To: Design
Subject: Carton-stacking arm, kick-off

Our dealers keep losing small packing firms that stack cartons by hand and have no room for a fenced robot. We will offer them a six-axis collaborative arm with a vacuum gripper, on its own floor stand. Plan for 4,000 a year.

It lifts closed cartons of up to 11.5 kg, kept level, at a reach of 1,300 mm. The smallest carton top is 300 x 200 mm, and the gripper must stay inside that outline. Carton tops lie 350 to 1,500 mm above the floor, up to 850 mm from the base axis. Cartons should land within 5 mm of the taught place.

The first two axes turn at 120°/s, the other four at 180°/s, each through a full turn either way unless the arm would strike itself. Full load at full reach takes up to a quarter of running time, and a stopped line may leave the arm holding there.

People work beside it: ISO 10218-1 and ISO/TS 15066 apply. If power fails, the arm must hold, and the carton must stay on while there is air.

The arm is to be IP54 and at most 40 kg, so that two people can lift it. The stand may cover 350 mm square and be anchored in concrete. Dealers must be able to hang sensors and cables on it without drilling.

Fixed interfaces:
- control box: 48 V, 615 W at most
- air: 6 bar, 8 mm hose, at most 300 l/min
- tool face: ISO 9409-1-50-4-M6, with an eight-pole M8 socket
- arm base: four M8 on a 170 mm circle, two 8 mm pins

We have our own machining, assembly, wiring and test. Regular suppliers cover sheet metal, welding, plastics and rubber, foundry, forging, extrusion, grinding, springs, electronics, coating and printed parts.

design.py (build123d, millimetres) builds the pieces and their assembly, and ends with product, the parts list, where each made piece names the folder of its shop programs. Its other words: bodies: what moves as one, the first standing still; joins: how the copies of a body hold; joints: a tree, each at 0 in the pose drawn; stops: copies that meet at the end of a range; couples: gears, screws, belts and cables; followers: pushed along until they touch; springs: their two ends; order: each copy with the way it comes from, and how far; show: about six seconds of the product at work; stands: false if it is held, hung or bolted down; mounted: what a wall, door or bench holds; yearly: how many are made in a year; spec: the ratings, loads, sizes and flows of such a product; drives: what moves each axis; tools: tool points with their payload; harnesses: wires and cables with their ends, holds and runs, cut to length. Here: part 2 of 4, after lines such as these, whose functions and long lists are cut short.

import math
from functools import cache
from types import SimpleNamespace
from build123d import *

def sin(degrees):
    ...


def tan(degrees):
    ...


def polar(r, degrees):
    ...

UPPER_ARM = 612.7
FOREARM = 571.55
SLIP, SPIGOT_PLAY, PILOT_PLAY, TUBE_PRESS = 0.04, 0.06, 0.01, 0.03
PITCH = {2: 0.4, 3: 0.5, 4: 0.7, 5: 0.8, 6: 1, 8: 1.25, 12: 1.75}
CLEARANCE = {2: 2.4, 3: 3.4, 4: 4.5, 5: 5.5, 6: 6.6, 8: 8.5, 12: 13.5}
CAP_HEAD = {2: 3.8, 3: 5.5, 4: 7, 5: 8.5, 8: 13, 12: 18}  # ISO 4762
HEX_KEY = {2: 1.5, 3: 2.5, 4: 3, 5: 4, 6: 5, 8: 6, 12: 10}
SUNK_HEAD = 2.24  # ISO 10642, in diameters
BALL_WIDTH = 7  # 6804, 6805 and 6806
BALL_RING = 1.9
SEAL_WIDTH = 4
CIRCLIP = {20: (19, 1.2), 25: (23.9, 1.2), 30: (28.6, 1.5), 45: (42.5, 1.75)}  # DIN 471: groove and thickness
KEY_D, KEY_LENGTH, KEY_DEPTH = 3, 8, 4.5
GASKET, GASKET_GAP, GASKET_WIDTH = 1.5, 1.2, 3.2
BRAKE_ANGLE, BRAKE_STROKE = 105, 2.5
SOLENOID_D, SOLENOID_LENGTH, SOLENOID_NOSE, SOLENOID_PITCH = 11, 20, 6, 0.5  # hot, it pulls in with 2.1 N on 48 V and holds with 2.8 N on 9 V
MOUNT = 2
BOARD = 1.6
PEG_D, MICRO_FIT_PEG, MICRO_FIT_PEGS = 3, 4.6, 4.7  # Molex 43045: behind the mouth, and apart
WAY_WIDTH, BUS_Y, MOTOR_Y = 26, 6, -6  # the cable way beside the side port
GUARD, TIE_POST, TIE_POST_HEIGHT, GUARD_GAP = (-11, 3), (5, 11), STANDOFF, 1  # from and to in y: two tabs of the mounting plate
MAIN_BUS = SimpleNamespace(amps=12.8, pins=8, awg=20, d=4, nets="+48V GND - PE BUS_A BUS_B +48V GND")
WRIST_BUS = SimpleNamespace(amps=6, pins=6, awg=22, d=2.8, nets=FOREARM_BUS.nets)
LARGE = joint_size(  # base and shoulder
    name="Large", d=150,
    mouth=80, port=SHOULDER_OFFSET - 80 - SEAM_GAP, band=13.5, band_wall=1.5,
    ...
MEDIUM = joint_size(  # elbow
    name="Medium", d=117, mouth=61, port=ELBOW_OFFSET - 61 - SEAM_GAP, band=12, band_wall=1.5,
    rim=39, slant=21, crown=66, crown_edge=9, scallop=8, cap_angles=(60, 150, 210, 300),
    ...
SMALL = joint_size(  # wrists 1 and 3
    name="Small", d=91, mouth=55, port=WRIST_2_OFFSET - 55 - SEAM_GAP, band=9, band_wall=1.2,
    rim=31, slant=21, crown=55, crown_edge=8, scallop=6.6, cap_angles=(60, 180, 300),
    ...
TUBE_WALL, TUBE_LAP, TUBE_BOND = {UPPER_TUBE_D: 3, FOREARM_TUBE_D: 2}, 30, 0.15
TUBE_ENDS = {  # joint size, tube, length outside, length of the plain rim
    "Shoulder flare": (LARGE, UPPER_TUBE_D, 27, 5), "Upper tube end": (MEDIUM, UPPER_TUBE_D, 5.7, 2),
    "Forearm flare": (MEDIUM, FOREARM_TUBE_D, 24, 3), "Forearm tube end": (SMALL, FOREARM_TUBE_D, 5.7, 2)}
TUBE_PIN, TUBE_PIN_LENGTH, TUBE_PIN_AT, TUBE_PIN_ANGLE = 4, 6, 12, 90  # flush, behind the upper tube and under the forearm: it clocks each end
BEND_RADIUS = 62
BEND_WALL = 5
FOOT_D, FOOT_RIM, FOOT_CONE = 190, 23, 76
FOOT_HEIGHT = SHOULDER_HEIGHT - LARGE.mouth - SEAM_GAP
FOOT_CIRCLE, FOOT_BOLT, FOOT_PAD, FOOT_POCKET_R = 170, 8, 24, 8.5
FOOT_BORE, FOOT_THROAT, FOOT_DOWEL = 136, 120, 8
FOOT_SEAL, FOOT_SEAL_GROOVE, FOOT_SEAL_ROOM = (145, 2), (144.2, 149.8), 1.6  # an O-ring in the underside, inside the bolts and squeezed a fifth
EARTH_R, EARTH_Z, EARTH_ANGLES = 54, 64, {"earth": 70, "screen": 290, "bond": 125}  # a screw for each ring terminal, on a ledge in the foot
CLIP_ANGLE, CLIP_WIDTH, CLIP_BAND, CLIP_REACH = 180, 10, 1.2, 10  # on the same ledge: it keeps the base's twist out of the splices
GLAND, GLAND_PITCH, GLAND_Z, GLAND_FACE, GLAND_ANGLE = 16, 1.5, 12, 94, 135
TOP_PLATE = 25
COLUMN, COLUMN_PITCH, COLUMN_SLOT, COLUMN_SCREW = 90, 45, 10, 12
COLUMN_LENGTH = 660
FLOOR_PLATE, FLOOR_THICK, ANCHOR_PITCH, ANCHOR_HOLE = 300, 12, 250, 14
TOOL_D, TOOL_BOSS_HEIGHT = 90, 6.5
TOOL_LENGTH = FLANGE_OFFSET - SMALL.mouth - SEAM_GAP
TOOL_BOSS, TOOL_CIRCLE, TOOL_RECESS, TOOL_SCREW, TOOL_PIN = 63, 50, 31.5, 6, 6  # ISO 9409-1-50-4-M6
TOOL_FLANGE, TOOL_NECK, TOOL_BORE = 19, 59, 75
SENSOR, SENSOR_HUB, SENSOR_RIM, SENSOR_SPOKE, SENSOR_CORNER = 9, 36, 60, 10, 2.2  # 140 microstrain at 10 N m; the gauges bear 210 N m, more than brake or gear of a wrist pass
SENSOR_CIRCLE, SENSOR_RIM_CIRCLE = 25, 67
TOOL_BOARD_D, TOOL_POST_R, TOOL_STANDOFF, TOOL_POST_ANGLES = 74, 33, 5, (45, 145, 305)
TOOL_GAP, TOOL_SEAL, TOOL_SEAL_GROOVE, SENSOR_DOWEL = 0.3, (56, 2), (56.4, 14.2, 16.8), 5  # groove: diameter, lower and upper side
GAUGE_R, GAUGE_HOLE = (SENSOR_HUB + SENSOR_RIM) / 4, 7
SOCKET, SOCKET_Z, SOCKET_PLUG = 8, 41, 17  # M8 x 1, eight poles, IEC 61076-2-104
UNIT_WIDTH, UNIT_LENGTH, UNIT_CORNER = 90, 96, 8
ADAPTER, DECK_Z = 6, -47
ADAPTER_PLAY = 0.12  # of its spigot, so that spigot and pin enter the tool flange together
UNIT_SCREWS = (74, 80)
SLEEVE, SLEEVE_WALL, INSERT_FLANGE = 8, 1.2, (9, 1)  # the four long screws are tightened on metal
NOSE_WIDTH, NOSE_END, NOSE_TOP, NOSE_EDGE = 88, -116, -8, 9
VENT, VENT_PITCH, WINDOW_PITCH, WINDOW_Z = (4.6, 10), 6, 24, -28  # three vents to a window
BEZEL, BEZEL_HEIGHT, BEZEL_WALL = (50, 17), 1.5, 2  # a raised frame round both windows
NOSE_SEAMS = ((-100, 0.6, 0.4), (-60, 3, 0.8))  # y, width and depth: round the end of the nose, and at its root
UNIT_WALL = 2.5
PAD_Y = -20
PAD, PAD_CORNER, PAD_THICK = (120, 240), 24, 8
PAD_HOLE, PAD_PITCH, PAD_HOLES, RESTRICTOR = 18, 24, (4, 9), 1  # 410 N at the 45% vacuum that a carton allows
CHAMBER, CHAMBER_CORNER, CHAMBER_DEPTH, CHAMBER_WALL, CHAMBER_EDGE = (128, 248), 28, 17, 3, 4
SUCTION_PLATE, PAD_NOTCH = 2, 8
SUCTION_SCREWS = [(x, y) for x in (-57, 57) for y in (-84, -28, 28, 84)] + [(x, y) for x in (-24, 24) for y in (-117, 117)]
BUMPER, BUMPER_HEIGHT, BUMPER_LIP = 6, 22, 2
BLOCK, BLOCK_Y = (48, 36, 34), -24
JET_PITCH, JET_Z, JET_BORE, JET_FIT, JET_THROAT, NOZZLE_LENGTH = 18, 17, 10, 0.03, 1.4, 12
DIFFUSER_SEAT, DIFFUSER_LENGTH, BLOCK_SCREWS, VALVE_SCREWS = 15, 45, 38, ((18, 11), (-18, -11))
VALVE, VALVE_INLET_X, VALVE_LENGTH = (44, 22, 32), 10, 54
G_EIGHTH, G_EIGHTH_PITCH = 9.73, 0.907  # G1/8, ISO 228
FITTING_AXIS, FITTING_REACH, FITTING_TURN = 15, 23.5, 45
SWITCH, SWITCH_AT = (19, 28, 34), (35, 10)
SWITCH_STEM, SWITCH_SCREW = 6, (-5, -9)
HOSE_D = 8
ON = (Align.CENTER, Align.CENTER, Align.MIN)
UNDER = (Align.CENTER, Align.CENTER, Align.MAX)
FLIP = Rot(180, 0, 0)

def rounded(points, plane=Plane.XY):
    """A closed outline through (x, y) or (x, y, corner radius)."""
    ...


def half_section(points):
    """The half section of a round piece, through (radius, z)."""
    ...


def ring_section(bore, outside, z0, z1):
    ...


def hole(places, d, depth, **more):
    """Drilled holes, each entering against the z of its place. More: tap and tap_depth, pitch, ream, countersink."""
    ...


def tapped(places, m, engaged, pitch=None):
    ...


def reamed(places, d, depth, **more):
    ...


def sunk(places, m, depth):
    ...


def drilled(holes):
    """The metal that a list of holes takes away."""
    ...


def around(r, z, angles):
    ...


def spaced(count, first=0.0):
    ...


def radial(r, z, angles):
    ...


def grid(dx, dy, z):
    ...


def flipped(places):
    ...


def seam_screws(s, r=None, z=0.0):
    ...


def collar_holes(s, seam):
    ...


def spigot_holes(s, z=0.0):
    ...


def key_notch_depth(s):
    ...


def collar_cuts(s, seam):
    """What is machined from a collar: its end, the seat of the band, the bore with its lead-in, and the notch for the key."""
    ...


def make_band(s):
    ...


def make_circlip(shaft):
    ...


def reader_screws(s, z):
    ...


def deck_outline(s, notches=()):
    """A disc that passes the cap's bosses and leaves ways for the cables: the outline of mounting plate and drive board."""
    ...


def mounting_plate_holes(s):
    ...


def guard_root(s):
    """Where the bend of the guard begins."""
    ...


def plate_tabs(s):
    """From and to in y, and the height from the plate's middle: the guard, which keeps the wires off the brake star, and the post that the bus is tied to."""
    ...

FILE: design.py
def mounting_plate_blank(s, tabs=()):
    """With those lengths of its tabs, laid flat."""
    with BuildSketch() as blank:
        add(deck_outline(s))
        with Locations((guard_root(s), GUARD[0])):
            Rectangle(20, TIE_POST[1] - GUARD[0], align=Align.MIN, mode=Mode.SUBTRACT)
        for (y0, y1, _), length in zip(plate_tabs(s), tabs):
            with Locations((guard_root(s), y0)):
                Rectangle(length, y1 - y0, align=Align.MIN)
        with Locations(*[(guard_root(s) + 2, y + MOUNT / 2) for y in (GUARD[0] - MOUNT, GUARD[1], TIE_POST[1])]):  # bend reliefs
            SlotOverall(8, MOUNT, mode=Mode.SUBTRACT)
        Circle(s.tube_ball / 2 - 1, mode=Mode.SUBTRACT)
        with Locations(*around(s.post_r, 0, s.post_angles)):
            Circle(CLEARANCE[3] / 2, mode=Mode.SUBTRACT)
        with Locations(*reader_screws(s, 0)):
            Circle(CLEARANCE[2] / 2, mode=Mode.SUBTRACT)
    return blank.sketch


def make_mounting_plate(s):
    """It centres itself on the cable tube, by the bearing, before the standoffs are tightened."""
    with BuildPart() as plate:
        extrude(mounting_plate_blank(s), MOUNT)
        for y0, y1, height in plate_tabs(s):
            up = math.copysign(1, height)
            with BuildSketch(Plane((guard_root(s), (y0 + y1) / 2, (0.5 + 1.5 * up) * MOUNT), (1, 0, 0), (0, up, 0))):
                Circle(2 * MOUNT)
                Circle(MOUNT, mode=Mode.SUBTRACT)
                Rectangle(3 * MOUNT, 3 * MOUNT, align=Align.MIN, mode=Mode.INTERSECT)
                with Locations((MOUNT, 0)):
                    Rectangle(MOUNT, abs(height) - 1.5 * MOUNT, align=(Align.MIN, Align.MAX))
            extrude(amount=(y1 - y0) / 2, both=True)
        add(drilled(mounting_plate_holes(s)), mode=Mode.SUBTRACT)
    return plate.part


def make_grommet(s):
    """Slit, and snapped into the board round the threaded wires: it grips them and keeps them in the middle of the turning tube."""
    bore, r = s.bus["J1"].d / 2, s.tube_bore / 2 + 0.5
    with BuildPart() as grommet:
        revolve(half_section([(bore, -1, 0.8), (r + 0.2, -1), (r + 0.6, 0), (r, 0), (r, BOARD), (r + 1, BOARD), (r + 1, BOARD + 0.8), (bore, BOARD + 0.8, 0.8)]), Axis.Z)
        Box(0.2, r + 2, 4 * BOARD, align=(Align.CENTER, Align.MIN, Align.CENTER), mode=Mode.SUBTRACT)
    return grommet.part


def board_outline(s):
    with BuildSketch() as outline:
        add(deck_outline(s, [(s.pin_r, SOLENOID_D / 2 + 0.8, BRAKE_ANGLE)]))
        Circle(s.tube_bore / 2 + 0.5, mode=Mode.SUBTRACT)
    return outline.sketch


def board_sockets(s):
    """x, y and heading of a drive board's sockets: bus from the tube, bus to the port, motor, brake, motor encoder, output encoder."""
    reach, bus, motor, motor_y = {"Large": (28, 15, 22, -15), "Medium": (24, 15, 19, -12.5), "Small": (18, 12, 11.5, -13)}[s.name]
    encoders = [Rot(0, 0, s.reader_angle) * Pos(s.post_r - 12, y) for y in (-7, 7)]
    return {"J1": (-reach, 0, 0), "J2": (s.way_x - bus, BUS_Y, 0), "J3": (s.way_x - motor, motor_y, 0), "J4": (*polar(s.pin_r - 5, BRAKE_ANGLE - 27), 90),
            **{ref: (p.position.X, p.position.Y, s.reader_angle) for ref, p in zip(("J5", "J6"), encoders)}}


def socket_pegs(socket, bus):
    """A socket has one peg, from eight poles two."""
    x, y, heading = socket
    across = (-MICRO_FIT_PEGS / 2, MICRO_FIT_PEGS / 2) if bus.pins == 8 else (0,)
    return [Pos(x, y, BOARD) * Rot(0, 0, heading) * Pos(-MICRO_FIT_PEG, side) for side in across]


def make_drive_board(s):
    with BuildPart() as board:
        extrude(board_outline(s), BOARD)
        with Locations(*around(s.post_r, BOARD, s.post_angles)):
            Hole(1.6)
        with Locations(*[peg for ref, bus in s.bus.items() for peg in socket_pegs(board_sockets(s)[ref], bus)]):
            Hole(PEG_D / 2)
    return board.part


# ================================================================ tubes and elbow bend
def tube_end_profile(name):
    s, tube, length, rim = TUBE_ENDS[name]
    spigot, r, end = (s.spigot - SPIGOT_PLAY) / 2, tube / 2, length + TUBE_LAP
    lap, bore = r - TUBE_WALL[tube] - TUBE_BOND, s.spigot / 2 - 2 * s.screw
    flared = s.r - r > 10
    outside = [(s.r, rim, 2), (r, length - 6, 10), (r, length)] if flared else [(s.r, rim, 1), (r, length)]
    inside = [(lap - 4, end), (lap - 4, length - 8, 4), (bore, -1, 4)] if flared else [(lap - 3, end), (bore, length)]
    return [(bore, 0.3 - s.band), (spigot - 0.6, 0.3 - s.band), (spigot, 0.9 - s.band), (spigot, 0), (s.r, 0), *outside, (lap, length), (lap, end - 1), (lap - 0.5, end), *inside]


def tube_pin(name, r):
    """The two ends of a tube face each other, so that their pins stand on opposite hands."""
    return radial(r, TUBE_ENDS[name][2] + TUBE_PIN_AT, [TUBE_PIN_ANGLE if "flare" in name else -TUBE_PIN_ANGLE])[0]


def tube_end_holes(name):
    s, tube = TUBE_ENDS[name][:2]
    return [*spigot_holes(s), reamed([tube_pin(name, tube / 2 - TUBE_WALL[tube] - TUBE_BOND)], TUBE_PIN, 9)]


def make_tube_end(name):
    with BuildPart() as end:
        revolve(half_section(tube_end_profile(name)), Axis.Z)
        add(drilled(tube_end_holes(name)), mode=Mode.SUBTRACT)
    return end.part


UPPER_TUBE = UPPER_ARM - LARGE.port - MEDIUM.port - TUBE_ENDS["Shoulder flare"][2] - TUBE_ENDS["Upper tube end"][2]
FOREARM_TUBE = FOREARM - MEDIUM.port - SMALL.port - TUBE_ENDS["Forearm flare"][2] - TUBE_ENDS["Forearm tube end"][2]


def tube_holes(d, length):
    return [reamed([radial(d / 2, z, [TUBE_PIN_ANGLE])[0] for z in (TUBE_PIN_AT, length - TUBE_PIN_AT)], TUBE_PIN, 5)]


def make_tube(d, length):
    with BuildPart() as tube:
        with BuildSketch():
            Circle(d / 2)
            Circle(d / 2 - TUBE_WALL[d], mode=Mode.SUBTRACT)
        extrude(amount=length)
        add(drilled(tube_holes(d, length)), mode=Mode.SUBTRACT)
    return tube.part


BEND_SEAMS = [Pos(0, 0, MEDIUM.port) * Rot(0, 0, 180), Pos(MEDIUM.port, 0, 0) * Rot(0, 90, 0)]  # to the elbow joint, to the forearm


def bend_skin(stock=0.0):
    """A quarter turn with two straight ends, with that much stock on them."""
    r, start = MEDIUM.r, BEND_RADIUS - MEDIUM.port
    end = half_section([(0, start), (r, start), (r, stock), (0, stock)])
    with BuildPart() as body:
        with BuildSketch(Plane.XY.offset(BEND_RADIUS)):
            Circle(r)
        revolve(axis=Axis((BEND_RADIUS, 0, BEND_RADIUS), (0, -1, 0)), revolution_arc=90)
        for seam in BEND_SEAMS:
            revolve(seam * Rot(0, 0, 180) * end, Axis(seam.position, Plane(seam).z_dir))
    return body.part


def bend_holes():
    return [h for seam in BEND_SEAMS for h in collar_holes(MEDIUM, seam)]


def bend_room():
    """Cored from shoulder to shoulder; the wall thickens toward the collars"""
    pivot, turns = Pos(BEND_RADIUS, 0, BEND_RADIUS), range(0, 91, 15)
    with BuildPart() as room:
        for turn in turns:
            with BuildSketch(pivot * Rot(0, -turn, 0) * Pos(-BEND_RADIUS, 0) * Rot(0, 0, 90)):
                Circle(MEDIUM.r - BEND_WALL if 0 < turn < 90 else MEDIUM.throat)
        loft()
        for mouth in room.faces().filter_by(GeomType.PLANE):
            extrude(mouth, MEDIUM.port - BEND_RADIUS)
    return room.part


def make_elbow_bend():
    with BuildPart() as bend:
        add(bend_skin())
        add(bend_room(), mode=Mode.SUBTRACT)
        for seam in BEND_SEAMS:
            add(collar_cuts(MEDIUM, seam), mode=Mode.SUBTRACT)
        add(drilled(bend_holes()), mode=Mode.SUBTRACT)
    return bend.part


# ================================================================ foot and pedestal
FOOT_SEAM = Pos(0, 0, FOOT_HEIGHT)
FOOT_BOLT_ANGLES, FOOT_DOWEL_ANGLES = spaced(4, 0.5), (90, 270)
EARTH_SEATS = around(EARTH_R, EARTH_Z, EARTH_ANGLES.values())
CLIP_SEAT = around(EARTH_R, EARTH_Z, [CLIP_ANGLE])[0]
GLAND_SEAT = radial(GLAND_FACE, GLAND_Z, [0])[0]


def collar_profile(s, z):
    """A turned collar that ends at z, from its outside to its shoulder."""
    bore, seat = s.spigot / 2, s.r - s.band_wall
    return [(seat, z - s.band), (seat, z), (bore + 0.4, z), (bore, z - 0.4), (bore, z - s.band)]


def key_notch(s, z):
    with BuildPart() as notch:
        with Locations((s.spigot / 2, 0, z)):
            Box(16, KEY_D + 0.1, key_notch_depth(s), align=UNDER)
    return notch.part


def foot_profile():
    r, neck = FOOT_D / 2, FOOT_HEIGHT - LARGE.band
    return [(FOOT_BORE / 2, 0), (r - 0.5, 0), (r, 0.5), (r, FOOT_RIM, 4), (LARGE.r, FOOT_CONE, 20), (LARGE.r, neck), *collar_profile(LARGE, FOOT_HEIGHT),
            (FOOT_THROAT / 2, neck), (FOOT_THROAT / 2, EARTH_Z), (EARTH_R - 5, EARTH_Z), (EARTH_R - 5, EARTH_Z - 6), (FOOT_BORE / 2 - 4, EARTH_Z - 12), (FOOT_BORE / 2, FOOT_RIM)]


def foot_pocket():
    """The vee round a bolt that stands on the x axis."""
    tip = FOOT_CIRCLE / 2 - FOOT_POCKET_R / sin(50)
    return [(tip + 30, -30 * tan(50)), (tip + 30, 30 * tan(50)), (tip, 0, FOOT_POCKET_R)]


def foot_holes():
    return [hole(around(FOOT_CIRCLE / 2, FOOT_PAD, FOOT_BOLT_ANGLES), CLEARANCE[FOOT_BOLT], FOOT_PAD + 1),
            reamed(flipped(around(FOOT_CIRCLE / 2, 0, FOOT_DOWEL_ANGLES)), FOOT_DOWEL + 0.05, 10),
            hole([GLAND_SEAT], GLAND - GLAND_PITCH, 30, tap=GLAND, tap_depth=12, pitch=GLAND_PITCH), tapped([*EARTH_SEATS, CLIP_SEAT], 4, 8), *collar_holes(LARGE, FOOT_SEAM)]


def make_foot():
    with BuildPart() as foot:
        revolve(half_section(foot_profile()), Axis.Z)
        revolve(ring_section(*FOOT_SEAL_GROOVE, 0, FOOT_SEAL_ROOM), Axis.Z, mode=Mode.SUBTRACT)
        for a in FOOT_BOLT_ANGLES:
            extrude(rounded(foot_pocket(), Plane.XY.offset(FOOT_PAD).rotated((0, 0, a))), FOOT_HEIGHT, dir=(0, 0, 1), mode=Mode.SUBTRACT)
        with Locations(GLAND_SEAT):  # flat under the gland
            Box(60, 60, 5, align=ON, mode=Mode.SUBTRACT)
        add(key_notch(LARGE, FOOT_HEIGHT), mode=Mode.SUBTRACT)
        add(drilled(foot_holes()), mode=Mode.SUBTRACT)
    return foot.part


def top_plate_profile():
    r = FOOT_D / 2
    return [(0, 0), (r - 1, 0), (r, 1), (r, TOP_PLATE - 0.5), (r - 0.5, TOP_PLATE), (0, TOP_PLATE)]


def top_plate_holes():
    return [tapped(around(FOOT_CIRCLE / 2, TOP_PLATE, [a + GLAND_ANGLE for a in FOOT_BOLT_ANGLES]), FOOT_BOLT, TOP_PLATE + 1),
            reamed(around(FOOT_CIRCLE / 2, TOP_PLATE, [a + GLAND_ANGLE for a in FOOT_DOWEL_ANGLES]), FOOT_DOWEL, 13),
            sunk(grid(COLUMN_PITCH, COLUMN_PITCH, TOP_PLATE), COLUMN_SCREW, TOP_PLATE + 1)]


def make_top_plate():
    with BuildPart() as plate:
        revolve(half_section(top_plate_profile()), Axis.Z)
        add(drilled(top_plate_holes()), mode=Mode.SUBTRACT)
    return plate.part


def column_section():
    """A 90 x 90 profile with two 10 mm slots a side."""
    face, half = COLUMN / 2, COLUMN_SLOT / 2
    side = [(face + 1, half), (face - 6, half), (face - 6, 10), (face - 9, 10), (face - 14, half)]
    with BuildSketch() as section:
        RectangleRounded(COLUMN, COLUMN, 3)
        for a in spaced(4):
            with Locations(*[Rot(0, 0, a) * Pos(0, y) for y in (-COLUMN_PITCH / 2, COLUMN_PITCH / 2)]):
                Polygon(*side, *[(x, -y) for x, y in side[::-1]], align=None, mode=Mode.SUBTRACT)
        RectangleRounded(32, 32, 4, mode=Mode.SUBTRACT)  # the voids
        with PolarLocations(30.5, 4):
            RectangleRounded(23, 19, 2, mode=Mode.SUBTRACT)
        with GridLocations(77, 77, 2, 2):
            RectangleRounded(7, 7, 1.5, mode=Mode.SUBTRACT)
        with GridLocations(COLUMN_PITCH, COLUMN_PITCH, 2, 2):
            Circle(5, mode=Mode.SUBTRACT)
    return section.sketch


def column_holes():
    return [tapped(grid(COLUMN_PITCH, COLUMN_PITCH, COLUMN_LENGTH) + flipped(grid(COLUMN_PITCH, COLUMN_PITCH, 0)), COLUMN_SCREW, 24)]


def make_column():
    with BuildPart() as column:
        extrude(column_section(), COLUMN_LENGTH)
        add(drilled(column_holes()), mode=Mode.SUBTRACT)
    return column.part


def floor_plate_blank():
    with BuildSketch() as blank:
        RectangleRounded(FLOOR_PLATE, FLOOR_PLATE, 20)
        with GridLocations(ANCHOR_PITCH, ANCHOR_PITCH, 2, 2):
            Circle(ANCHOR_HOLE / 2, mode=Mode.SUBTRACT)
    return blank.sketch


def floor_plate_holes():
    return [sunk(flipped(grid(COLUMN_PITCH, COLUMN_PITCH, 0)), COLUMN_SCREW, FLOOR_THICK + 1)]


def make_floor_plate():
    with BuildPart() as plate:
        extrude(floor_plate_blank(), FLOOR_THICK)
        add(drilled(floor_plate_holes()), mode=Mode.SUBTRACT)
    return plate.part


# ================================================================ tool end with its force sensor
TOOL_SEAM = Pos(0, 0, TOOL_LENGTH)
SOCKET_SEAT = radial(TOOL_D / 2, SOCKET_Z, [90])[0]
SENSOR_RIM_ANGLES, SENSOR_KEY_ANGLE = [a + side for a in spaced(4) for side in (-12, 12)], 120


def tool_housing_profile():
    r, throat = TOOL_D / 2, TOOL_NECK / 2 + TOOL_GAP
    return [(throat, TOOL_FLANGE), (throat, TOOL_BOSS_HEIGHT + 1.5), (throat + 0.6, TOOL_BOSS_HEIGHT), (r - 3, TOOL_BOSS_HEIGHT), (r, TOOL_BOSS_HEIGHT + 2), (r, TOOL_LENGTH - SMALL.band),
            *collar_profile(SMALL, TOOL_LENGTH), (TOOL_BORE / 2 + 0.4, TOOL_LENGTH - SMALL.band), (TOOL_BORE / 2, TOOL_LENGTH - SMALL.band - 0.4), (TOOL_BORE / 2, TOOL_FLANGE)]


def tool_housing_holes():
    return [tapped(around(SENSOR_RIM_CIRCLE / 2, TOOL_FLANGE, SENSOR_RIM_ANGLES), 4, 7), reamed(around(SENSOR_RIM_CIRCLE / 2, TOOL_FLANGE, [SENSOR_KEY_ANGLE]), KEY_D, KEY_DEPTH + 1),
            tapped([SOCKET_SEAT], SOCKET, 8.5, 1), *collar_holes(SMALL, TOOL_SEAM)]


def make_tool_housing():
    with BuildPart() as housing:
        revolve(half_section(tool_housing_profile()), Axis.Z)
        add(key_notch(SMALL, TOOL_LENGTH), mode=Mode.SUBTRACT)
        add(drilled(tool_housing_holes()), mode=Mode.SUBTRACT)
    return housing.part


def tool_flange_profile():
    r, neck, hub, boss = (TOOL_BOSS - 0.02) / 2, TOOL_NECK / 2, SENSOR_HUB / 2, TOOL_BOSS_HEIGHT - TOOL_GAP  # h8
    return [(0, 0), (r - 0.6, 0), (r, 0.6), (r, boss - 0.3), (r - 0.3, boss), (neck, boss), (neck, TOOL_FLANGE - 1.3), (neck - 0.3, TOOL_FLANGE - 1), (hub, TOOL_FLANGE - 1),
            (hub - 0.3, TOOL_FLANGE), (0, TOOL_FLANGE)]


def tool_flange_holes():
    threads = tapped(flipped(around(TOOL_CIRCLE / 2, 0, spaced(4, 0.5))), TOOL_SCREW, 8)
    threads.more["countersink"] = TOOL_SCREW + 1
    return [threads, reamed(flipped(around(TOOL_CIRCLE / 2, 0, [90])), TOOL_PIN, 6.5, countersink=TOOL_PIN + 0.6),
            tapped(around(SENSOR_CIRCLE / 2, TOOL_FLANGE, spaced(4, 0.5)), 5, 7), reamed(around(SENSOR_CIRCLE / 2, TOOL_FLANGE, spaced(2)), SENSOR_DOWEL, 7)]


def make_tool_flange():
    with BuildPart() as flange:
        revolve(half_section(tool_flange_profile()), Axis.Z)
        revolve(ring_section(TOOL_SEAL_GROOVE[0], TOOL_D, *TOOL_SEAL_GROOVE[1:]), Axis.Z, mode=Mode.SUBTRACT)
        revolve(half_section([(0, 0), (TOOL_RECESS / 2 + 0.5, 0), (TOOL_RECESS / 2, 0.5), (TOOL_RECESS / 2, 6), (0, 6)]), Axis.Z, mode=Mode.SUBTRACT)
        add(drilled(tool_flange_holes()), mode=Mode.SUBTRACT)
    return flange.part


def sensor_holes():
    return [hole(around(SENSOR_CIRCLE / 2, SENSOR, spaced(4, 0.5)), CLEARANCE[5], SENSOR + 1), reamed(around(SENSOR_CIRCLE / 2, SENSOR, spaced(2)), SENSOR_DOWEL + 0.05, SENSOR + 2),
            hole(around(SENSOR_RIM_CIRCLE / 2, SENSOR, SENSOR_RIM_ANGLES), CLEARANCE[4], SENSOR + 1), reamed(around(SENSOR_RIM_CIRCLE / 2, SENSOR, [SENSOR_KEY_ANGLE]), KEY_D + 0.05, SENSOR + 2),
            tapped(around(TOOL_POST_R, SENSOR, TOOL_POST_ANGLES), 3, 4)]


def sensor_profile():
    r = (TOOL_BORE - SPIGOT_PLAY) / 2
    return [(0, 0), (r - 0.6, 0), (r, 0.6), (r, SENSOR - 0.3), (r - 0.3, SENSOR), (0, SENSOR)]


def sensor_window():
    """Between two spokes."""
    with BuildSketch() as window:
        Circle(SENSOR_RIM / 2)
        Circle(SENSOR_HUB / 2, mode=Mode.SUBTRACT)
        with Locations((SENSOR_SPOKE / 2, SENSOR_SPOKE / 2)):
            Rectangle(SENSOR_RIM, SENSOR_RIM, align=Align.MIN, mode=Mode.INTERSECT)
        fillet(window.vertices(), SENSOR_CORNER)
    return window.sketch


def make_sensor_body():
    """Its rim is screwed to the housing and its hub to the flange; the four spokes between them carry the strain gauges"""
    with BuildPart() as body:
        revolve(half_section(sensor_profile()), Axis.Z)
        for a in spaced(4):
            extrude(Rot(0, 0, a) * sensor_window(), SENSOR, dir=(0, 0, 1), mode=Mode.SUBTRACT)
        add(drilled(sensor_holes()), mode=Mode.SUBTRACT)
    return body.part


def make_strain_gauge():
    """A strip with a pair of gauges at each end of the spoke, where it bends most."""
    with BuildPart() as gauge:
        Box((SENSOR_RIM - SENSOR_HUB) / 2 - 1, SENSOR_SPOKE - 1, 0.3, align=ON)
    return gauge.part


TOOL_BUS_ANGLE, TOOL_TIE_R = 225, 7.5
TOOL_SOCKETS = {"J1": (*polar(22, TOOL_BUS_ANGLE), TOOL_BUS_ANGLE - 180), "J2": (*polar(21, 48), 45),
                **{f"J{3 + k}": (*polar(28, a + turn), a + turn) for k, (a, turn) in enumerate(((0, 21), (90, 21), (180, -17), (270, 17)))}}


def tool_board_outline():
    with BuildSketch() as outline:
        Circle(TOOL_BOARD_D / 2)
        with PolarLocations(GAUGE_R, 4):
            Circle(GAUGE_HOLE / 2, mode=Mode.SUBTRACT)
        with Locations(*[Rot(0, 0, TOOL_BUS_ANGLE) * Pos(TOOL_TIE_R, y) for y in (-3.5, 3.5)]):  # for the tie round the bus
            Circle(1.5, mode=Mode.SUBTRACT)
    return outline.sketch


def make_tool_board():
    with BuildPart() as board:
        extrude(tool_board_outline(), BOARD)
        with Locations(*around(TOOL_POST_R, BOARD, TOOL_POST_ANGLES)):
            Hole(1.6)
        with Locations(*socket_pegs(TOOL_SOCKETS["J1"], WRIST_BUS)):
            Hole(PEG_D / 2)
    return board.part


def make_tool_socket():
    with BuildPart() as socket:
        Cylinder(SOCKET / 2, 14)
        with BuildSketch():
            RegularPolygon(5.5, 6, major_radius=False)
        extrude(amount=2.5)
    return socket.part


def make_tool_plug():
    """An angled M8 plug; its lead leaves along -y."""
    with BuildPart() as plug:
        revolve(half_section([(4, 2.5), (5, 2.5), (5, 10), (4.5, 10), (4.5, SOCKET_PLUG + 4.5, 2), (0, SOCKET_PLUG + 4.5), (0, 7), (4, 7)]), Axis.Z)
        with Locations(Pos(0, 0, SOCKET_PLUG) * Rot(90, 0, 0)):
            Cone(4, 2.8, 14, align=ON)
    return plug.part


# ================================================================ vacuum gripper
def adapter_holes():
    return [sunk(flipped(around(TOOL_CIRCLE / 2, -ADAPTER, spaced(4, 0.5))), TOOL_SCREW, ADAPTER + 1), reamed(around(TOOL_CIRCLE / 2, 0, [90]), TOOL_PIN, ADAPTER + 2),
            hole(grid(*UNIT_SCREWS, 0), CLEARANCE[5], ADAPTER + 1)]


def adapter_outline():
    with BuildSketch() as outline:
        RectangleRounded(UNIT_WIDTH - 2, UNIT_LENGTH - 2, UNIT_CORNER - 1)
    return outline.sketch


def make_flange_adapter():
    with BuildPart() as adapter:
        extrude(adapter_outline(), -ADAPTER)
        Cylinder((TOOL_RECESS - ADAPTER_PLAY) / 2, 3, align=ON)
        chamfer(adapter.edges().sort_by(Axis.Z)[-1], 0.4)
        add(drilled(adapter_holes()), mode=Mode.SUBTRACT)
    return adapter.part


def unit_body(inset):
    """The ejector housing, from the chamber's deck at z = 0: the box under the flange and the silencer's nose."""
    with BuildPart() as body:
        with BuildSketch():
            with Locations((0, NOSE_END / 2)):
                RectangleRounded(NOSE_WIDTH - 2 * inset, -NOSE_END - 2 * inset, NOSE_EDGE + 5 - inset)
        extrude(amount=NOSE_TOP - DECK_Z - inset, taper=1)
        fillet(body.faces().sort_by(Axis.Z)[-1].edges(), NOSE_EDGE - inset)
        with BuildSketch():
            RectangleRounded(UNIT_WIDTH - 2 * inset, UNIT_LENGTH - 2 * inset, UNIT_CORNER - inset)
        extrude(amount=-ADAPTER - DECK_Z - inset, taper=1)
    return body.part


def nose_seam(y, width, depth):
    with BuildPart() as seam:
        with BuildSketch():
            with Locations((0, y)):
                Rectangle(UNIT_WIDTH, width)
        extrude(amount=-DECK_Z, taper=-0.6)
        add(unit_body(depth), mode=Mode.SUBTRACT)
    return seam.part


def nose_bezel():
    with BuildPart() as bezel:
        for inset, taper, mode in ((0, 3, Mode.ADD), (BEZEL_WALL, -3, Mode.SUBTRACT)):
            with BuildSketch(Plane.XZ.offset(-NOSE_END - 1)):
                with Locations((0, WINDOW_Z - DECK_Z)):
                    RectangleRounded(BEZEL[0] - 2 * inset, BEZEL[1] - 2 * inset, 4 - inset)
            extrude(amount=1 + BEZEL_HEIGHT, taper=taper, mode=mode)
    return bezel.part


def unit_skin():
    """The outside, with the seams round the nose and the frame round its windows."""
    with BuildPart() as skin:
        add(unit_body(0))
        add([nose_seam(*seam) for seam in NOSE_SEAMS], mode=Mode.SUBTRACT)
        add(nose_bezel())
    return skin.part


def unit_room():
    height = -ADAPTER - DECK_Z
    with BuildPart() as room:
        add(unit_body(UNIT_WALL))
        with Locations(*grid(*UNIT_SCREWS, 0)):  # pillars round the four long screws
            Cone(6.6, 7.1, height, align=ON, mode=Mode.SUBTRACT)
            Cone(SLEEVE / 2 + 0.6, SLEEVE / 2 + 0.1, height, align=ON)
    return room.part


def unit_notches():
    """Open toward the deck: for the vacuum switch and for the air inlet."""
    with BuildPart() as notches:
        with BuildSketch():
            with Locations((UNIT_WIDTH / 2, SWITCH_AT[1])):
                Rectangle(12, SWITCH[1] + 2)
        extrude(amount=SWITCH[2] + 0.4, taper=1)
        with BuildSketch():
            with Locations((VALVE_INLET_X, UNIT_LENGTH / 2)):
                Rectangle(18, 12)
        extrude(amount=JET_Z + 8.4, taper=1)
    return notches.part


def unit_windows():
    with BuildPart() as windows:
        with BuildSketch(Plane.XZ.offset(-NOSE_END - 5)):
            with Locations(*[(x, WINDOW_Z - DECK_Z) for x in (-WINDOW_PITCH / 2, WINDOW_PITCH / 2)]):
                with GridLocations(VENT_PITCH, 0, 3, 1):
                    RectangleRounded(*VENT, 1)
        extrude(amount=10)
    return windows.part


def make_ejector_housing():
    with BuildPart() as housing:
        add(unit_skin())
        for room in (unit_room(), unit_notches(), unit_windows()):
            add(room, mode=Mode.SUBTRACT)
    return housing.part


def make_screw_sleeve():
    with BuildPart() as sleeve:
        revolve(ring_section(SLEEVE - 2 * SLEEVE_WALL, SLEEVE, 0, -ADAPTER - DECK_Z - INSERT_FLANGE[1]), Axis.Z)
    return sleeve.part


def make_flanged_insert():
    r, top = INSERT_FLANGE[0] / 2, INSERT_FLANGE[1]
    with BuildPart() as insert:
        revolve(half_section([(2.5, -8), (3, -8), (3, 0), (r, 0), (r, top), (2.5, top)]), Axis.Z)
    return insert.part


def silencer_outline():
    with BuildSketch() as outline:
        RectangleRounded(56, 32, 3)
    return outline.sketch


def make_silencer():
    with BuildPart() as felt:
        extrude(silencer_outline(), 10)
    return felt.part

def block_holes():
    """The block stands on z = 0; air enters at +y and leaves at -y."""
    return [hole([Pos(x, 0, BLOCK[2]) for x in (-BLOCK_SCREWS / 2, BLOCK_SCREWS / 2)], CLEARANCE[4], BLOCK[2] + 1),
            tapped([Pos(x, BLOCK[1] / 2, JET_Z + z) * Rot(-90, 0, 0) for x, z in VALVE_SCREWS], 3, 8)]


JETS = (-JET_PITCH / 2, JET_PITCH / 2)
JET_DEPTH = BLOCK[1] - 4


def make_ejector_block():
    with BuildPart() as block:
        Box(*BLOCK, align=ON)
        with Locations(*[Pos(x, -BLOCK[1] / 2, JET_Z) * Rot(90, 0, 0) for x in JETS]):
            CounterBoreHole(2.5, JET_BORE / 2, JET_DEPTH)
        with Locations(Pos(0, BLOCK[1] / 2, JET_Z) * Rot(-90, 0, 0)):  # the gallery that feeds both nozzles, and the seat of its O-ring
            CounterBoreHole(12, 14, 1.2, 2.5)
        with Locations(*flipped(Pos(x, 0, 0) for x in JETS)):  # suction ports
            CounterBoreHole(2.5, 5.5, 1.2, JET_Z)
        add(drilled(block_holes()), mode=Mode.SUBTRACT)
    return block.part


def nozzle_profile():
    r = (JET_BORE + JET_FIT) / 2
    return [(0, 0), (r - 0.4, 0), (r, 0.8), (r, NOZZLE_LENGTH - 3), (2, NOZZLE_LENGTH + 2), (0, NOZZLE_LENGTH + 2)]


def nozzle_holes():
    return [hole([FLIP], 5, 7), hole([Pos(0, 0, NOZZLE_LENGTH + 2)], JET_THROAT, 7)]


def make_nozzle():
    with BuildPart() as nozzle:
        revolve(half_section(nozzle_profile()), Axis.Z)
        add(drilled(nozzle_holes()), mode=Mode.SUBTRACT)
    return nozzle.part


def diffuser_profile():
    r = (JET_BORE + JET_FIT) / 2
    return [(0, 0), (r - 0.4, 0), (r, 0.8), (r, DIFFUSER_SEAT), (6, DIFFUSER_SEAT), (6, DIFFUSER_LENGTH - 0.5), (5.5, DIFFUSER_LENGTH), (0, DIFFUSER_LENGTH)]


def diffuser_holes():
    outlet = [Pos(0, 0, DIFFUSER_LENGTH)]
    return [hole(outlet, 7, 14), hole(outlet, 5, 28), hole([FLIP], 3, 18, countersink=7)]  # the bore widens in drilled steps


def make_diffuser():
    with BuildPart() as diffuser:
        revolve(half_section(diffuser_profile()), Axis.Z)
        for step in drilled(diffuser_holes()):
            add(step, mode=Mode.SUBTRACT)
    return diffuser.part


def make_air_valve():
    """A flange-mounted 2/2 valve: its outlet face at y = 0, its G1/8 inlet at the far end."""
    with BuildPart() as valve:
        with Locations((0, VALVE[1] / 2, 0)):
            Box(*VALVE)
        with Locations((VALVE_INLET_X, VALVE_LENGTH / 2, -4)):
            Box(16, VALVE_LENGTH, 24)
        with Locations(Pos(-8, VALVE[1], 4) * Rot(-90, 0, 0)):  # coil
            Cylinder(9, 20, align=ON)
        with Locations(Pos(VALVE_INLET_X, VALVE_LENGTH, 0) * Rot(-90, 0, 0)):
            CounterBoreHole(2.5, G_EIGHTH / 2, 8, VALVE_LENGTH - 6)
        with Locations(Pos(VALVE_INLET_X - 3, 0, 0) * Rot(90, 0, 0)):
            Hole(3.5, 12)
        with Locations(*[Pos(x, 0, z) * Rot(90, 0, 0) for x, z in VALVE_SCREWS]):
            Hole(CLEARANCE[3] / 2, VALVE[1])
    return valve.part


def make_air_fitting():
    """A swivelling push-in elbow: its thread points to -z, the hose comes from +x."""
    with BuildPart() as elbow:
        Cylinder(G_EIGHTH / 2, 6, align=UNDER)
        with BuildSketch():
            RegularPolygon(6.5, 6, major_radius=False)
        extrude(amount=5)
        Cylinder(6, FITTING_AXIS, align=ON)
        with Locations(Pos(-7, 0, FITTING_AXIS) * Rot(0, 90, 0)):
            Cylinder(7, FITTING_REACH + 7, align=ON)
        with Locations(Pos(FITTING_REACH, 0, FITTING_AXIS) * Rot(0, 90, 0)):
            Hole(3, FITTING_REACH + 3)
        with Locations((0, 0, FITTING_AXIS)):
            Cylinder(2.8, 30, align=UNDER, mode=Mode.SUBTRACT)
    return elbow.part


def make_vacuum_switch():
    with BuildPart() as switch:
        Box(*SWITCH, align=ON)
        with Locations((SWITCH[0] / 2, 3, 18)):  # display
            Box(1, 16, 8, mode=Mode.SUBTRACT)
        with Locations(*[Pos(SWITCH[0] / 2, y, 8) * Rot(0, 90, 0) for y in (-2, 8)]):  # keys
            Cylinder(2, 1.6)
        Cylinder(SWITCH_STEM / 2, 6, align=UNDER)
        with Locations((0, 0, -6)):
            Hole(1, 8)
        with Locations(SWITCH_SCREW):
            Hole(CLEARANCE[3] / 2)
    return switch.part


def chamber_body(inset):
    """The chamber's deck is z = 0."""
    with BuildPart() as body:
        with BuildSketch(Plane.XY.offset(-CHAMBER_DEPTH)):
            RectangleRounded(CHAMBER[0] - 2 * inset, CHAMBER[1] - 2 * inset, CHAMBER_CORNER - inset)
        extrude(amount=CHAMBER_DEPTH - inset, taper=1)
        fillet(body.faces().sort_by(Axis.Z)[-1].edges(), CHAMBER_EDGE - inset)
    return body.part


UNIT_INSERTS = [Pos(0, -PAD_Y) * p for p in grid(*UNIT_SCREWS, 0)]
BLOCK_INSERTS = [Pos(x, BLOCK_Y - PAD_Y, 0) for x in (-BLOCK_SCREWS / 2, BLOCK_SCREWS / 2)]
SUCTION_INSERTS = flipped(Pos(x, y, -CHAMBER_DEPTH - GASKET_GAP) for x, y in SUCTION_SCREWS)
SWITCH_PORT = Pos(SWITCH_AT[0], SWITCH_AT[1] - PAD_Y)
SWITCH_INSERT = SWITCH_PORT * Pos(*SWITCH_SCREW)
CHAMBER_POSTS = [(0, k * PAD_PITCH) for k in (-3, -1, 1, 3)]


def insert_seat(m):
    """Radius at the floor and at the mouth of the cored hole for a heat-set insert."""
    r = (m + 1) / 2
    return r - 0.07, r + 0.04


def chamber_room():
    """Round the ribs, the bosses of inserts and screws, and the posts that bear the suction plate"""
    with BuildPart() as room:
        add(chamber_body(CHAMBER_WALL))
        for y in (-PAD_Y + UNIT_SCREWS[1] / 2, -PAD_Y - UNIT_SCREWS[1] / 2, -72):
            with BuildSketch(Plane.XY.offset(-11)):
                with Locations((0, y)):
                    Rectangle(CHAMBER[0], 1.8)
            extrude(amount=10, taper=-1, mode=Mode.SUBTRACT)
        with Locations(*UNIT_INSERTS, *BLOCK_INSERTS):
            Cone(5.5, 5.9, 14, align=UNDER, mode=Mode.SUBTRACT)
        with Locations(*SUCTION_SCREWS):
            Cone(4.3, 4.6, CHAMBER_DEPTH, align=UNDER, mode=Mode.SUBTRACT)
        with Locations(SWITCH_INSERT):
            Cone(4.3, 4.6, 14, align=UNDER, mode=Mode.SUBTRACT)
        with Locations(SWITCH_PORT):
            Cone(6.3, 6.5, 5, align=UNDER, mode=Mode.SUBTRACT)
        with Locations(*SUCTION_INSERTS):
            Cone(*insert_seat(3), 14.5, align=UNDER)
        with Locations(*CHAMBER_POSTS):
            Cone(2, 2.3, CHAMBER_DEPTH, align=UNDER, mode=Mode.SUBTRACT)
    return room.part


def chamber_stops():
    """The ends of bosses and posts stand out of the rim, so that the suction plate is screwed down on them and not on its gasket"""
    with BuildPart() as ends:
        with BuildSketch(Plane.XY.offset(-CHAMBER_DEPTH)):
            with Locations(*SUCTION_SCREWS):
                Circle(3.4)
            with Locations(*CHAMBER_POSTS):
                Circle(1.8)
        extrude(amount=-GASKET_GAP)
    return ends.part


def chamber_ports():
    """Cored from the deck: the seats of the inserts, the two suction ports and the port of the vacuum switch."""
    with BuildPart() as ports:
        with Locations(*UNIT_INSERTS):
            Cone(*insert_seat(5), 11.5, align=UNDER)
        with Locations(*BLOCK_INSERTS):
            Cone(*insert_seat(4), 11.5, align=UNDER)
        with Locations(SWITCH_INSERT):
            Cone(*insert_seat(3), 11.5, align=UNDER)
        with Locations(*[(x, BLOCK_Y - PAD_Y) for x in JETS]):
            Cylinder(3, CHAMBER_WALL, align=UNDER)
        with Locations(SWITCH_PORT):
            Cylinder(SWITCH_STEM / 2 + 1.2, 2.2, align=UNDER)
            Cylinder(SWITCH_STEM / 2 + 0.15, 5, align=UNDER)
    return ports.part


def make_vacuum_chamber():
    with BuildPart() as chamber:
        add(chamber_body(0))
        add(chamber_stops())
        add(chamber_room(), mode=Mode.SUBTRACT)
        add(chamber_ports(), mode=Mode.SUBTRACT)
    return chamber.part


def bumper_skin():
    with BuildPart() as skin:
        with BuildSketch(Plane.XY.offset(BUMPER_LIP)):
            RectangleRounded(CHAMBER[0] + 2 * BUMPER, CHAMBER[1] + 2 * BUMPER, CHAMBER_CORNER + BUMPER)
        extrude(amount=-BUMPER_HEIGHT)
        fillet(skin.faces().sort_by(Axis.Z)[-1].edges(), 8)
        fillet(skin.faces().sort_by(Axis.Z)[0].edges(), 5)
    return skin.part


def bumper_room():
    with BuildPart() as room:
        add(chamber_body(0))
        extrude(room.faces().sort_by(Axis.Z)[0], BUMPER_HEIGHT - BUMPER_LIP - CHAMBER_DEPTH)
        with BuildSketch():
            RectangleRounded(CHAMBER[0] - 12, CHAMBER[1] - 12, CHAMBER_CORNER - 6)
        extrude(amount=BUMPER_LIP)
    return room.part


def make_bumper():
    with BuildPart() as bumper:
        add(bumper_skin())
        add(bumper_room(), mode=Mode.SUBTRACT)
    return bumper.part


def suction_plate_blank():
    with BuildSketch() as blank:
        RectangleRounded(CHAMBER[0] - 1, CHAMBER[1] - 1, CHAMBER_CORNER - 0.5)
    return blank.sketch


def suction_plate_holes():
    return [sunk(flipped(Pos(x, y, 0) for x, y in SUCTION_SCREWS), 3, SUCTION_PLATE + 1),
            hole(flipped(GridLocations(PAD_PITCH, PAD_PITCH, *PAD_HOLES).local_locations), RESTRICTOR, SUCTION_PLATE + 1)]


def make_suction_plate():
    with BuildPart() as plate:
        extrude(suction_plate_blank(), SUCTION_PLATE)
        add(drilled(suction_plate_holes()), mode=Mode.SUBTRACT)
    return plate.part


def make_chamber_gasket():
    with BuildPart() as gasket:
        with BuildSketch():
            RectangleRounded(CHAMBER[0] - 1, CHAMBER[1] - 1, CHAMBER_CORNER - 0.5)
            RectangleRounded(CHAMBER[0] - 25, CHAMBER[1] - 25, CHAMBER_CORNER - 12, mode=Mode.SUBTRACT)
            with Locations(*SUCTION_SCREWS):
                Circle(3.5, mode=Mode.SUBTRACT)
        extrude(amount=GASKET)
    return gasket.part


def make_foam_pad():
    with BuildPart() as pad:
        with BuildSketch():
            RectangleRounded(*PAD, PAD_CORNER)
            with GridLocations(PAD_PITCH, PAD_PITCH, *PAD_HOLES):
                Circle(PAD_HOLE / 2, mode=Mode.SUBTRACT)
            for x, y in SUCTION_SCREWS:  # the plate comes off with its pad
                outward = (math.copysign(PAD_NOTCH, x), 0) if abs(x) > PAD[0] / 2 - PAD_NOTCH else (0, math.copysign(PAD_NOTCH, y))
                SlotCenterPoint(Vector(x, y) + outward, (x, y), PAD_NOTCH, mode=Mode.SUBTRACT)
        extrude(amount=PAD_THICK)
    return pad.part


def hose_offset(tube):
    return (tube + HOSE_D) / 2 + 0.2


def make_hose_tie(tube):
    """A cable tie, drawn tight round a tube and the hose that lies on it at +x."""
    r, hose, reach = tube / 2, HOSE_D / 2 + 0.1, hose_offset(tube)
    leave = math.degrees(math.acos((r - hose) / reach))
    with BuildPart() as tie:
        with BuildSketch():
            for strap, mode in ((1.2, Mode.ADD), (0, Mode.SUBTRACT)):
                with BuildLine():
                    big = CenterArc((0, 0), r + strap, leave, 360 - 2 * leave)
                    small = CenterArc((reach, 0), hose + strap, -leave, 2 * leave)
                    Line(big @ 1, small @ 0)
                    Line(small @ 1, big @ 0)
                make_face(mode=mode)
        extrude(amount=1.8, both=True)
        with Locations((0, r + 3, 0)):
            Box(6, 5, 6)
    return tie.part


# ================================================================ standard parts
def make_screw(standard, m, length):
    """ISO 4762 cap, ISO 7380 button or ISO 10642 countersunk head."""
    r = m / 2
    head = {"ISO4762": lambda: [(r, 0), (CAP_HEAD[m] / 2, 0), (CAP_HEAD[m] / 2, 0.9 * m), (CAP_HEAD[m] / 2 - 0.1 * m, m), (0, m)],
            "ISO7380": lambda: [(r, 0), (0.95 * m, 0), (0.95 * m, 0.1 * m), (0.75 * m, 0.38 * m), (0.42 * m, 0.55 * m), (0, 0.55 * m)],
            "ISO10642": lambda: [(r, r - SUNK_HEAD * r), (SUNK_HEAD * r, 0), (0, 0)]}[standard]()
    with BuildPart() as screw:
        revolve(half_section([(0, -length), (0.8 * r, -length), (r, 0.2 * r - length), *head]), Axis.Z)
        with BuildSketch(Plane.XY.offset(head[-1][1])):
            RegularPolygon(HEX_KEY[m] / 2 * (1 if standard == "ISO4762" else 0.8), 6, major_radius=False)
        extrude(amount=-0.4 * m, mode=Mode.SUBTRACT)
    return screw.part


def make_set_screw(m, length):
    with BuildPart() as screw:
        revolve(half_section([(0, -length), (m / 3, -length), (m / 2, m / 6 - length), (m / 2, 0), (0, 0)]), Axis.Z)
        with BuildSketch():
            RegularPolygon(m / 4, 6, major_radius=False)
        extrude(amount=-m / 2, mode=Mode.SUBTRACT)
    return screw.part


def make_dowel(d, length):
    with BuildPart() as dowel:
        Cylinder(d / 2, length, align=ON)
        chamfer(dowel.edges().filter_by(GeomType.CIRCLE), d / 10)
    return dowel.part


def make_ring(bore, outside, height):
    """A washer, or a threaded insert (of negative height)."""
    with BuildPart() as ring:
        revolve(ring_section(bore, outside, 0, height), Axis.Z)
    return ring.part


def ball_track(r, z):
    """The row of balls, drawn with the inner ring, and its groove in the outer; from below."""
    return [(r, z - 1), (r + 0.8, z), (r, z + 1)]


def make_ball_ring(seat, track, width):
    """The inner or outer ring of a ball bearing, between the diameters of its seat and its track."""
    r, edge = seat / 2, math.copysign(0.3, track - seat)
    face = [(r, 0.3), (r + edge, 0), *([(r - BALL_RING, 0), (r - BALL_RING, 0.4), (track / 2, 0.4)] if seat > track else [(track / 2, 0)])]
    with BuildPart() as ring:
        revolve(half_section([*face, *ball_track(track / 2, width / 2), *[(x, width - z) for x, z in face[::-1]]]), Axis.Z)
    return ring.part


def make_shaft_seal(s):
    r, lip = s.seal_d / 2, s.track / 2
    with BuildPart() as seal:
        revolve(half_section([(r - 1, 0), (r - 0.3, 0), (r, 0.3), (r, SEAL_WIDTH), (lip + 0.8, SEAL_WIDTH), (lip, 1), (lip + 0.6, 0.4), (lip + 1.8, SEAL_WIDTH - 1), (r - 1, SEAL_WIDTH - 1)]), Axis.Z)
    return seal.part


def make_o_ring(bore, cord):
    with BuildPart() as ring:
        Torus((bore + cord) / 2, cord / 2)
    return ring.part


def make_standoff(height, stud):
    with BuildPart() as standoff:
        with BuildSketch():
            RegularPolygon(2.75, 6, major_radius=False, rotation=30)
        extrude(amount=height)
        Cylinder(1.5, stud, align=UNDER)
        with Locations((0, 0, height)):
            Hole(1.5, min(6, height - 0.5))
    return standoff.part


def make_cable_clip():
    """The wires pass along y."""
    r = MAIN_BUS.d / 2
    with BuildPart() as clip:
        with BuildSketch(Plane.XZ):
            with Locations((-CLIP_REACH, 0)):
                Rectangle(CLIP_REACH + CLIP_WIDTH / 2, 2 * CLIP_BAND, align=Align.MIN)
            with Locations((-CLIP_REACH, r + CLIP_BAND)):
                Circle(r + CLIP_BAND)
                Circle(r, mode=Mode.SUBTRACT)
        extrude(amount=CLIP_WIDTH / 2, both=True)
        fillet(clip.edges().filter_by(Axis.Z).group_by(Axis.X)[-1], 4)
        Hole(2.2)
    return clip.part


def make_gland():
    with BuildPart() as gland:
        revolve(half_section([(5.1, -8), (8, -8), (8, 0), (7.6, 0), (7.6, 5.5), (10.6, 5.5), (10.6, 19), (7.6, 25), (5.1, 25)]), Axis.Z)
        with BuildSketch():
            RegularPolygon(9.5, 6, major_radius=False)
            Circle(5.1, mode=Mode.SUBTRACT)
        extrude(amount=3.5)
    return gland.part


# ================================================================ the pieces, and where each copy goes
GREY, BLUE, BLACK = "#85868a paint", "#a3cdef plastic", "black rubber"
ALLOY, CASTING, BRIGHT = "aluminium 6061-T6", "aluminium A356", "aluminium"
pieces, makers, places = {}, {}, {}
bodies = {name: [] for name in ("stand", "shoulder link", "upper arm", "forearm", "wrist 1 link", "wrist 2 link", "tool")}
joins, joints, couples, followers, stops, springs, drives, harnesses = [], [], [], [], [], [], [], []


def made(name, maker, material, finish, **more):
    pieces[name] = {"folder": name.lower().replace(" ", "_"), "material": material, "finish": finish, **more}
    makers[name] = maker
    return name


def bought(name, maker, sold_as, material=None, finish=None, grams=None, **more):
    pieces[name] = {k: v for k, v in dict(bought=sold_as, material=material, finish=finish, grams=grams, **more).items() if v}
    makers[name] = maker
    return name


def screw(standard, m, length):
    """Class 10.9, in gear and output 12.9; all are set with threadlocker."""
    kind = {"ISO4762": "Cap screw", "ISO7380": "Button screw", "ISO10642": "Countersunk screw"}[standard]
    return bought(f"{kind} M{m}x{length}", lambda: make_screw(standard, m, length), f"{standard} M{m}x{length}", finish="zinc steel")


def dowel(d, length):
    return bought(f"Dowel {d}x{length}", lambda: make_dowel(d, length), f"ISO2338 {d}x{length}")


def o_ring(name, bore, cord):
    return bought(name, lambda: make_o_ring(bore, cord), f"ORING {bore}x{cord}")


def circlip(shaft):
    """The rear bearing of a joint takes the circlip of the next smaller joint's brake."""
    thickness = CIRCLIP[shaft][1]
    name = next((f"{s.name} circlip" for s in (LARGE, MEDIUM, SMALL) if s.star_seat == shaft), "Wrist bearing circlip")
    return bought(name, lambda: make_circlip(shaft), f"shaft circlip DIN 471 {shaft} x {thickness}", "spring steel", "blackened steel", shaft * thickness / 14, flexible=True)


def standoff(height, stud):
    return bought(f"Standoff M3x{height}", lambda: make_standoff(height, stud), f"male-female hexagon standoff M3 x {height} + {stud}, 5.5 across flats, brass", "brass", "brass", 0.22 * height,
                  threads=[thread(Pos(), 3, stud, male=True), thread(Pos(0, 0, height), 3, min(6, height - 0.5))])


def point(place, x=0.0, y=0.0, z=0.0):
    return [round(v, 4) for v in (place * Pos(x, y, z)).position]


def way(place, x=0.0, y=0.0, z=0.0):
    return [round(v, 7) for v in ((place * Pos(x, y, z)).position - place.position).normalized()]


def thread(place, m, depth, male=False, pitch=None):
    return {"male": male, "d": m, "pitch": pitch or PITCH[m], "from": point(place), "to": point(place, z=-depth)}


def fit(piece, place, body):
    """Adds a copy of the piece to a body, and gives the copy's name."""
    places.setdefault(piece, []).append(place)
    bodies.setdefault(body, []).append(f"{piece}-{len(places[piece])}")
    return bodies[body][-1]


def put(names, place=None, z=1, travel=60):
    """A step of the order: the copies come along the z of that place, from above it or from below."""
    step = {"put": [names] if isinstance(names, str) else list(names)}
    return {**step, "from": way(place, z=z), "travel": travel} if place else step


def driven(piece, frame, seats, body, travel=60):
    """A step that puts parallel screws or pins into their seats."""
    return put([fit(piece, frame * seat, body) for seat in seats], frame * seats[0], travel=travel)


def copies(piece):
    shape = makers[piece]()
    return [place * shape for place in places[piece]]


def seam_key(s, seam, spigot, body):
    seat = seam * radial(s.spigot / 2 - KEY_DEPTH, -s.band / 2, [0])[0]
    key = fit(dowel(KEY_D, KEY_LENGTH), seat, body)
    joins.append([key, spigot, "press"])
    return put(key, seat, travel=12)


def close_seam(s, seam, body):
    """The radial screws of a seam, and the rubber band that is stretched over them."""
    steps = [driven(screw("ISO10642", s.screw, s.seam_screw), seam, [seat], body, s.seam_screw + 2) for seat in seam_screws(s)]
    band = fit(made(f"{s.name} band", lambda: make_band(s), "rubber NBR", BLACK), seam, body)
    return [*steps, {"put": [band], "in_place": "opened"}]  # a closed ring, parked on the housing and rolled onto the seam


def ball_bearing(s, place, fixed, turning):
    number = f"680{s.shaft // 5}"
    sold = (f"BEARING {number}",) if s.shaft < 30 else ("thin section bearing 30 x 42 x 7, radial, 2.9 kN", "bearing steel", "ground steel", 12.5)
    outer = bought(f"Bearing {number} outer ring", lambda: make_ball_ring(s.ball_d, s.shaft + 2 * BALL_RING + 0.1, BALL_WIDTH), *sold)
    inner = bought(f"Bearing {number} inner ring", lambda: make_ball_ring(s.shaft, s.shaft + 2 * BALL_RING, BALL_WIDTH), *sold)
    return fit(outer, place, fixed), fit(inner, place, turning)
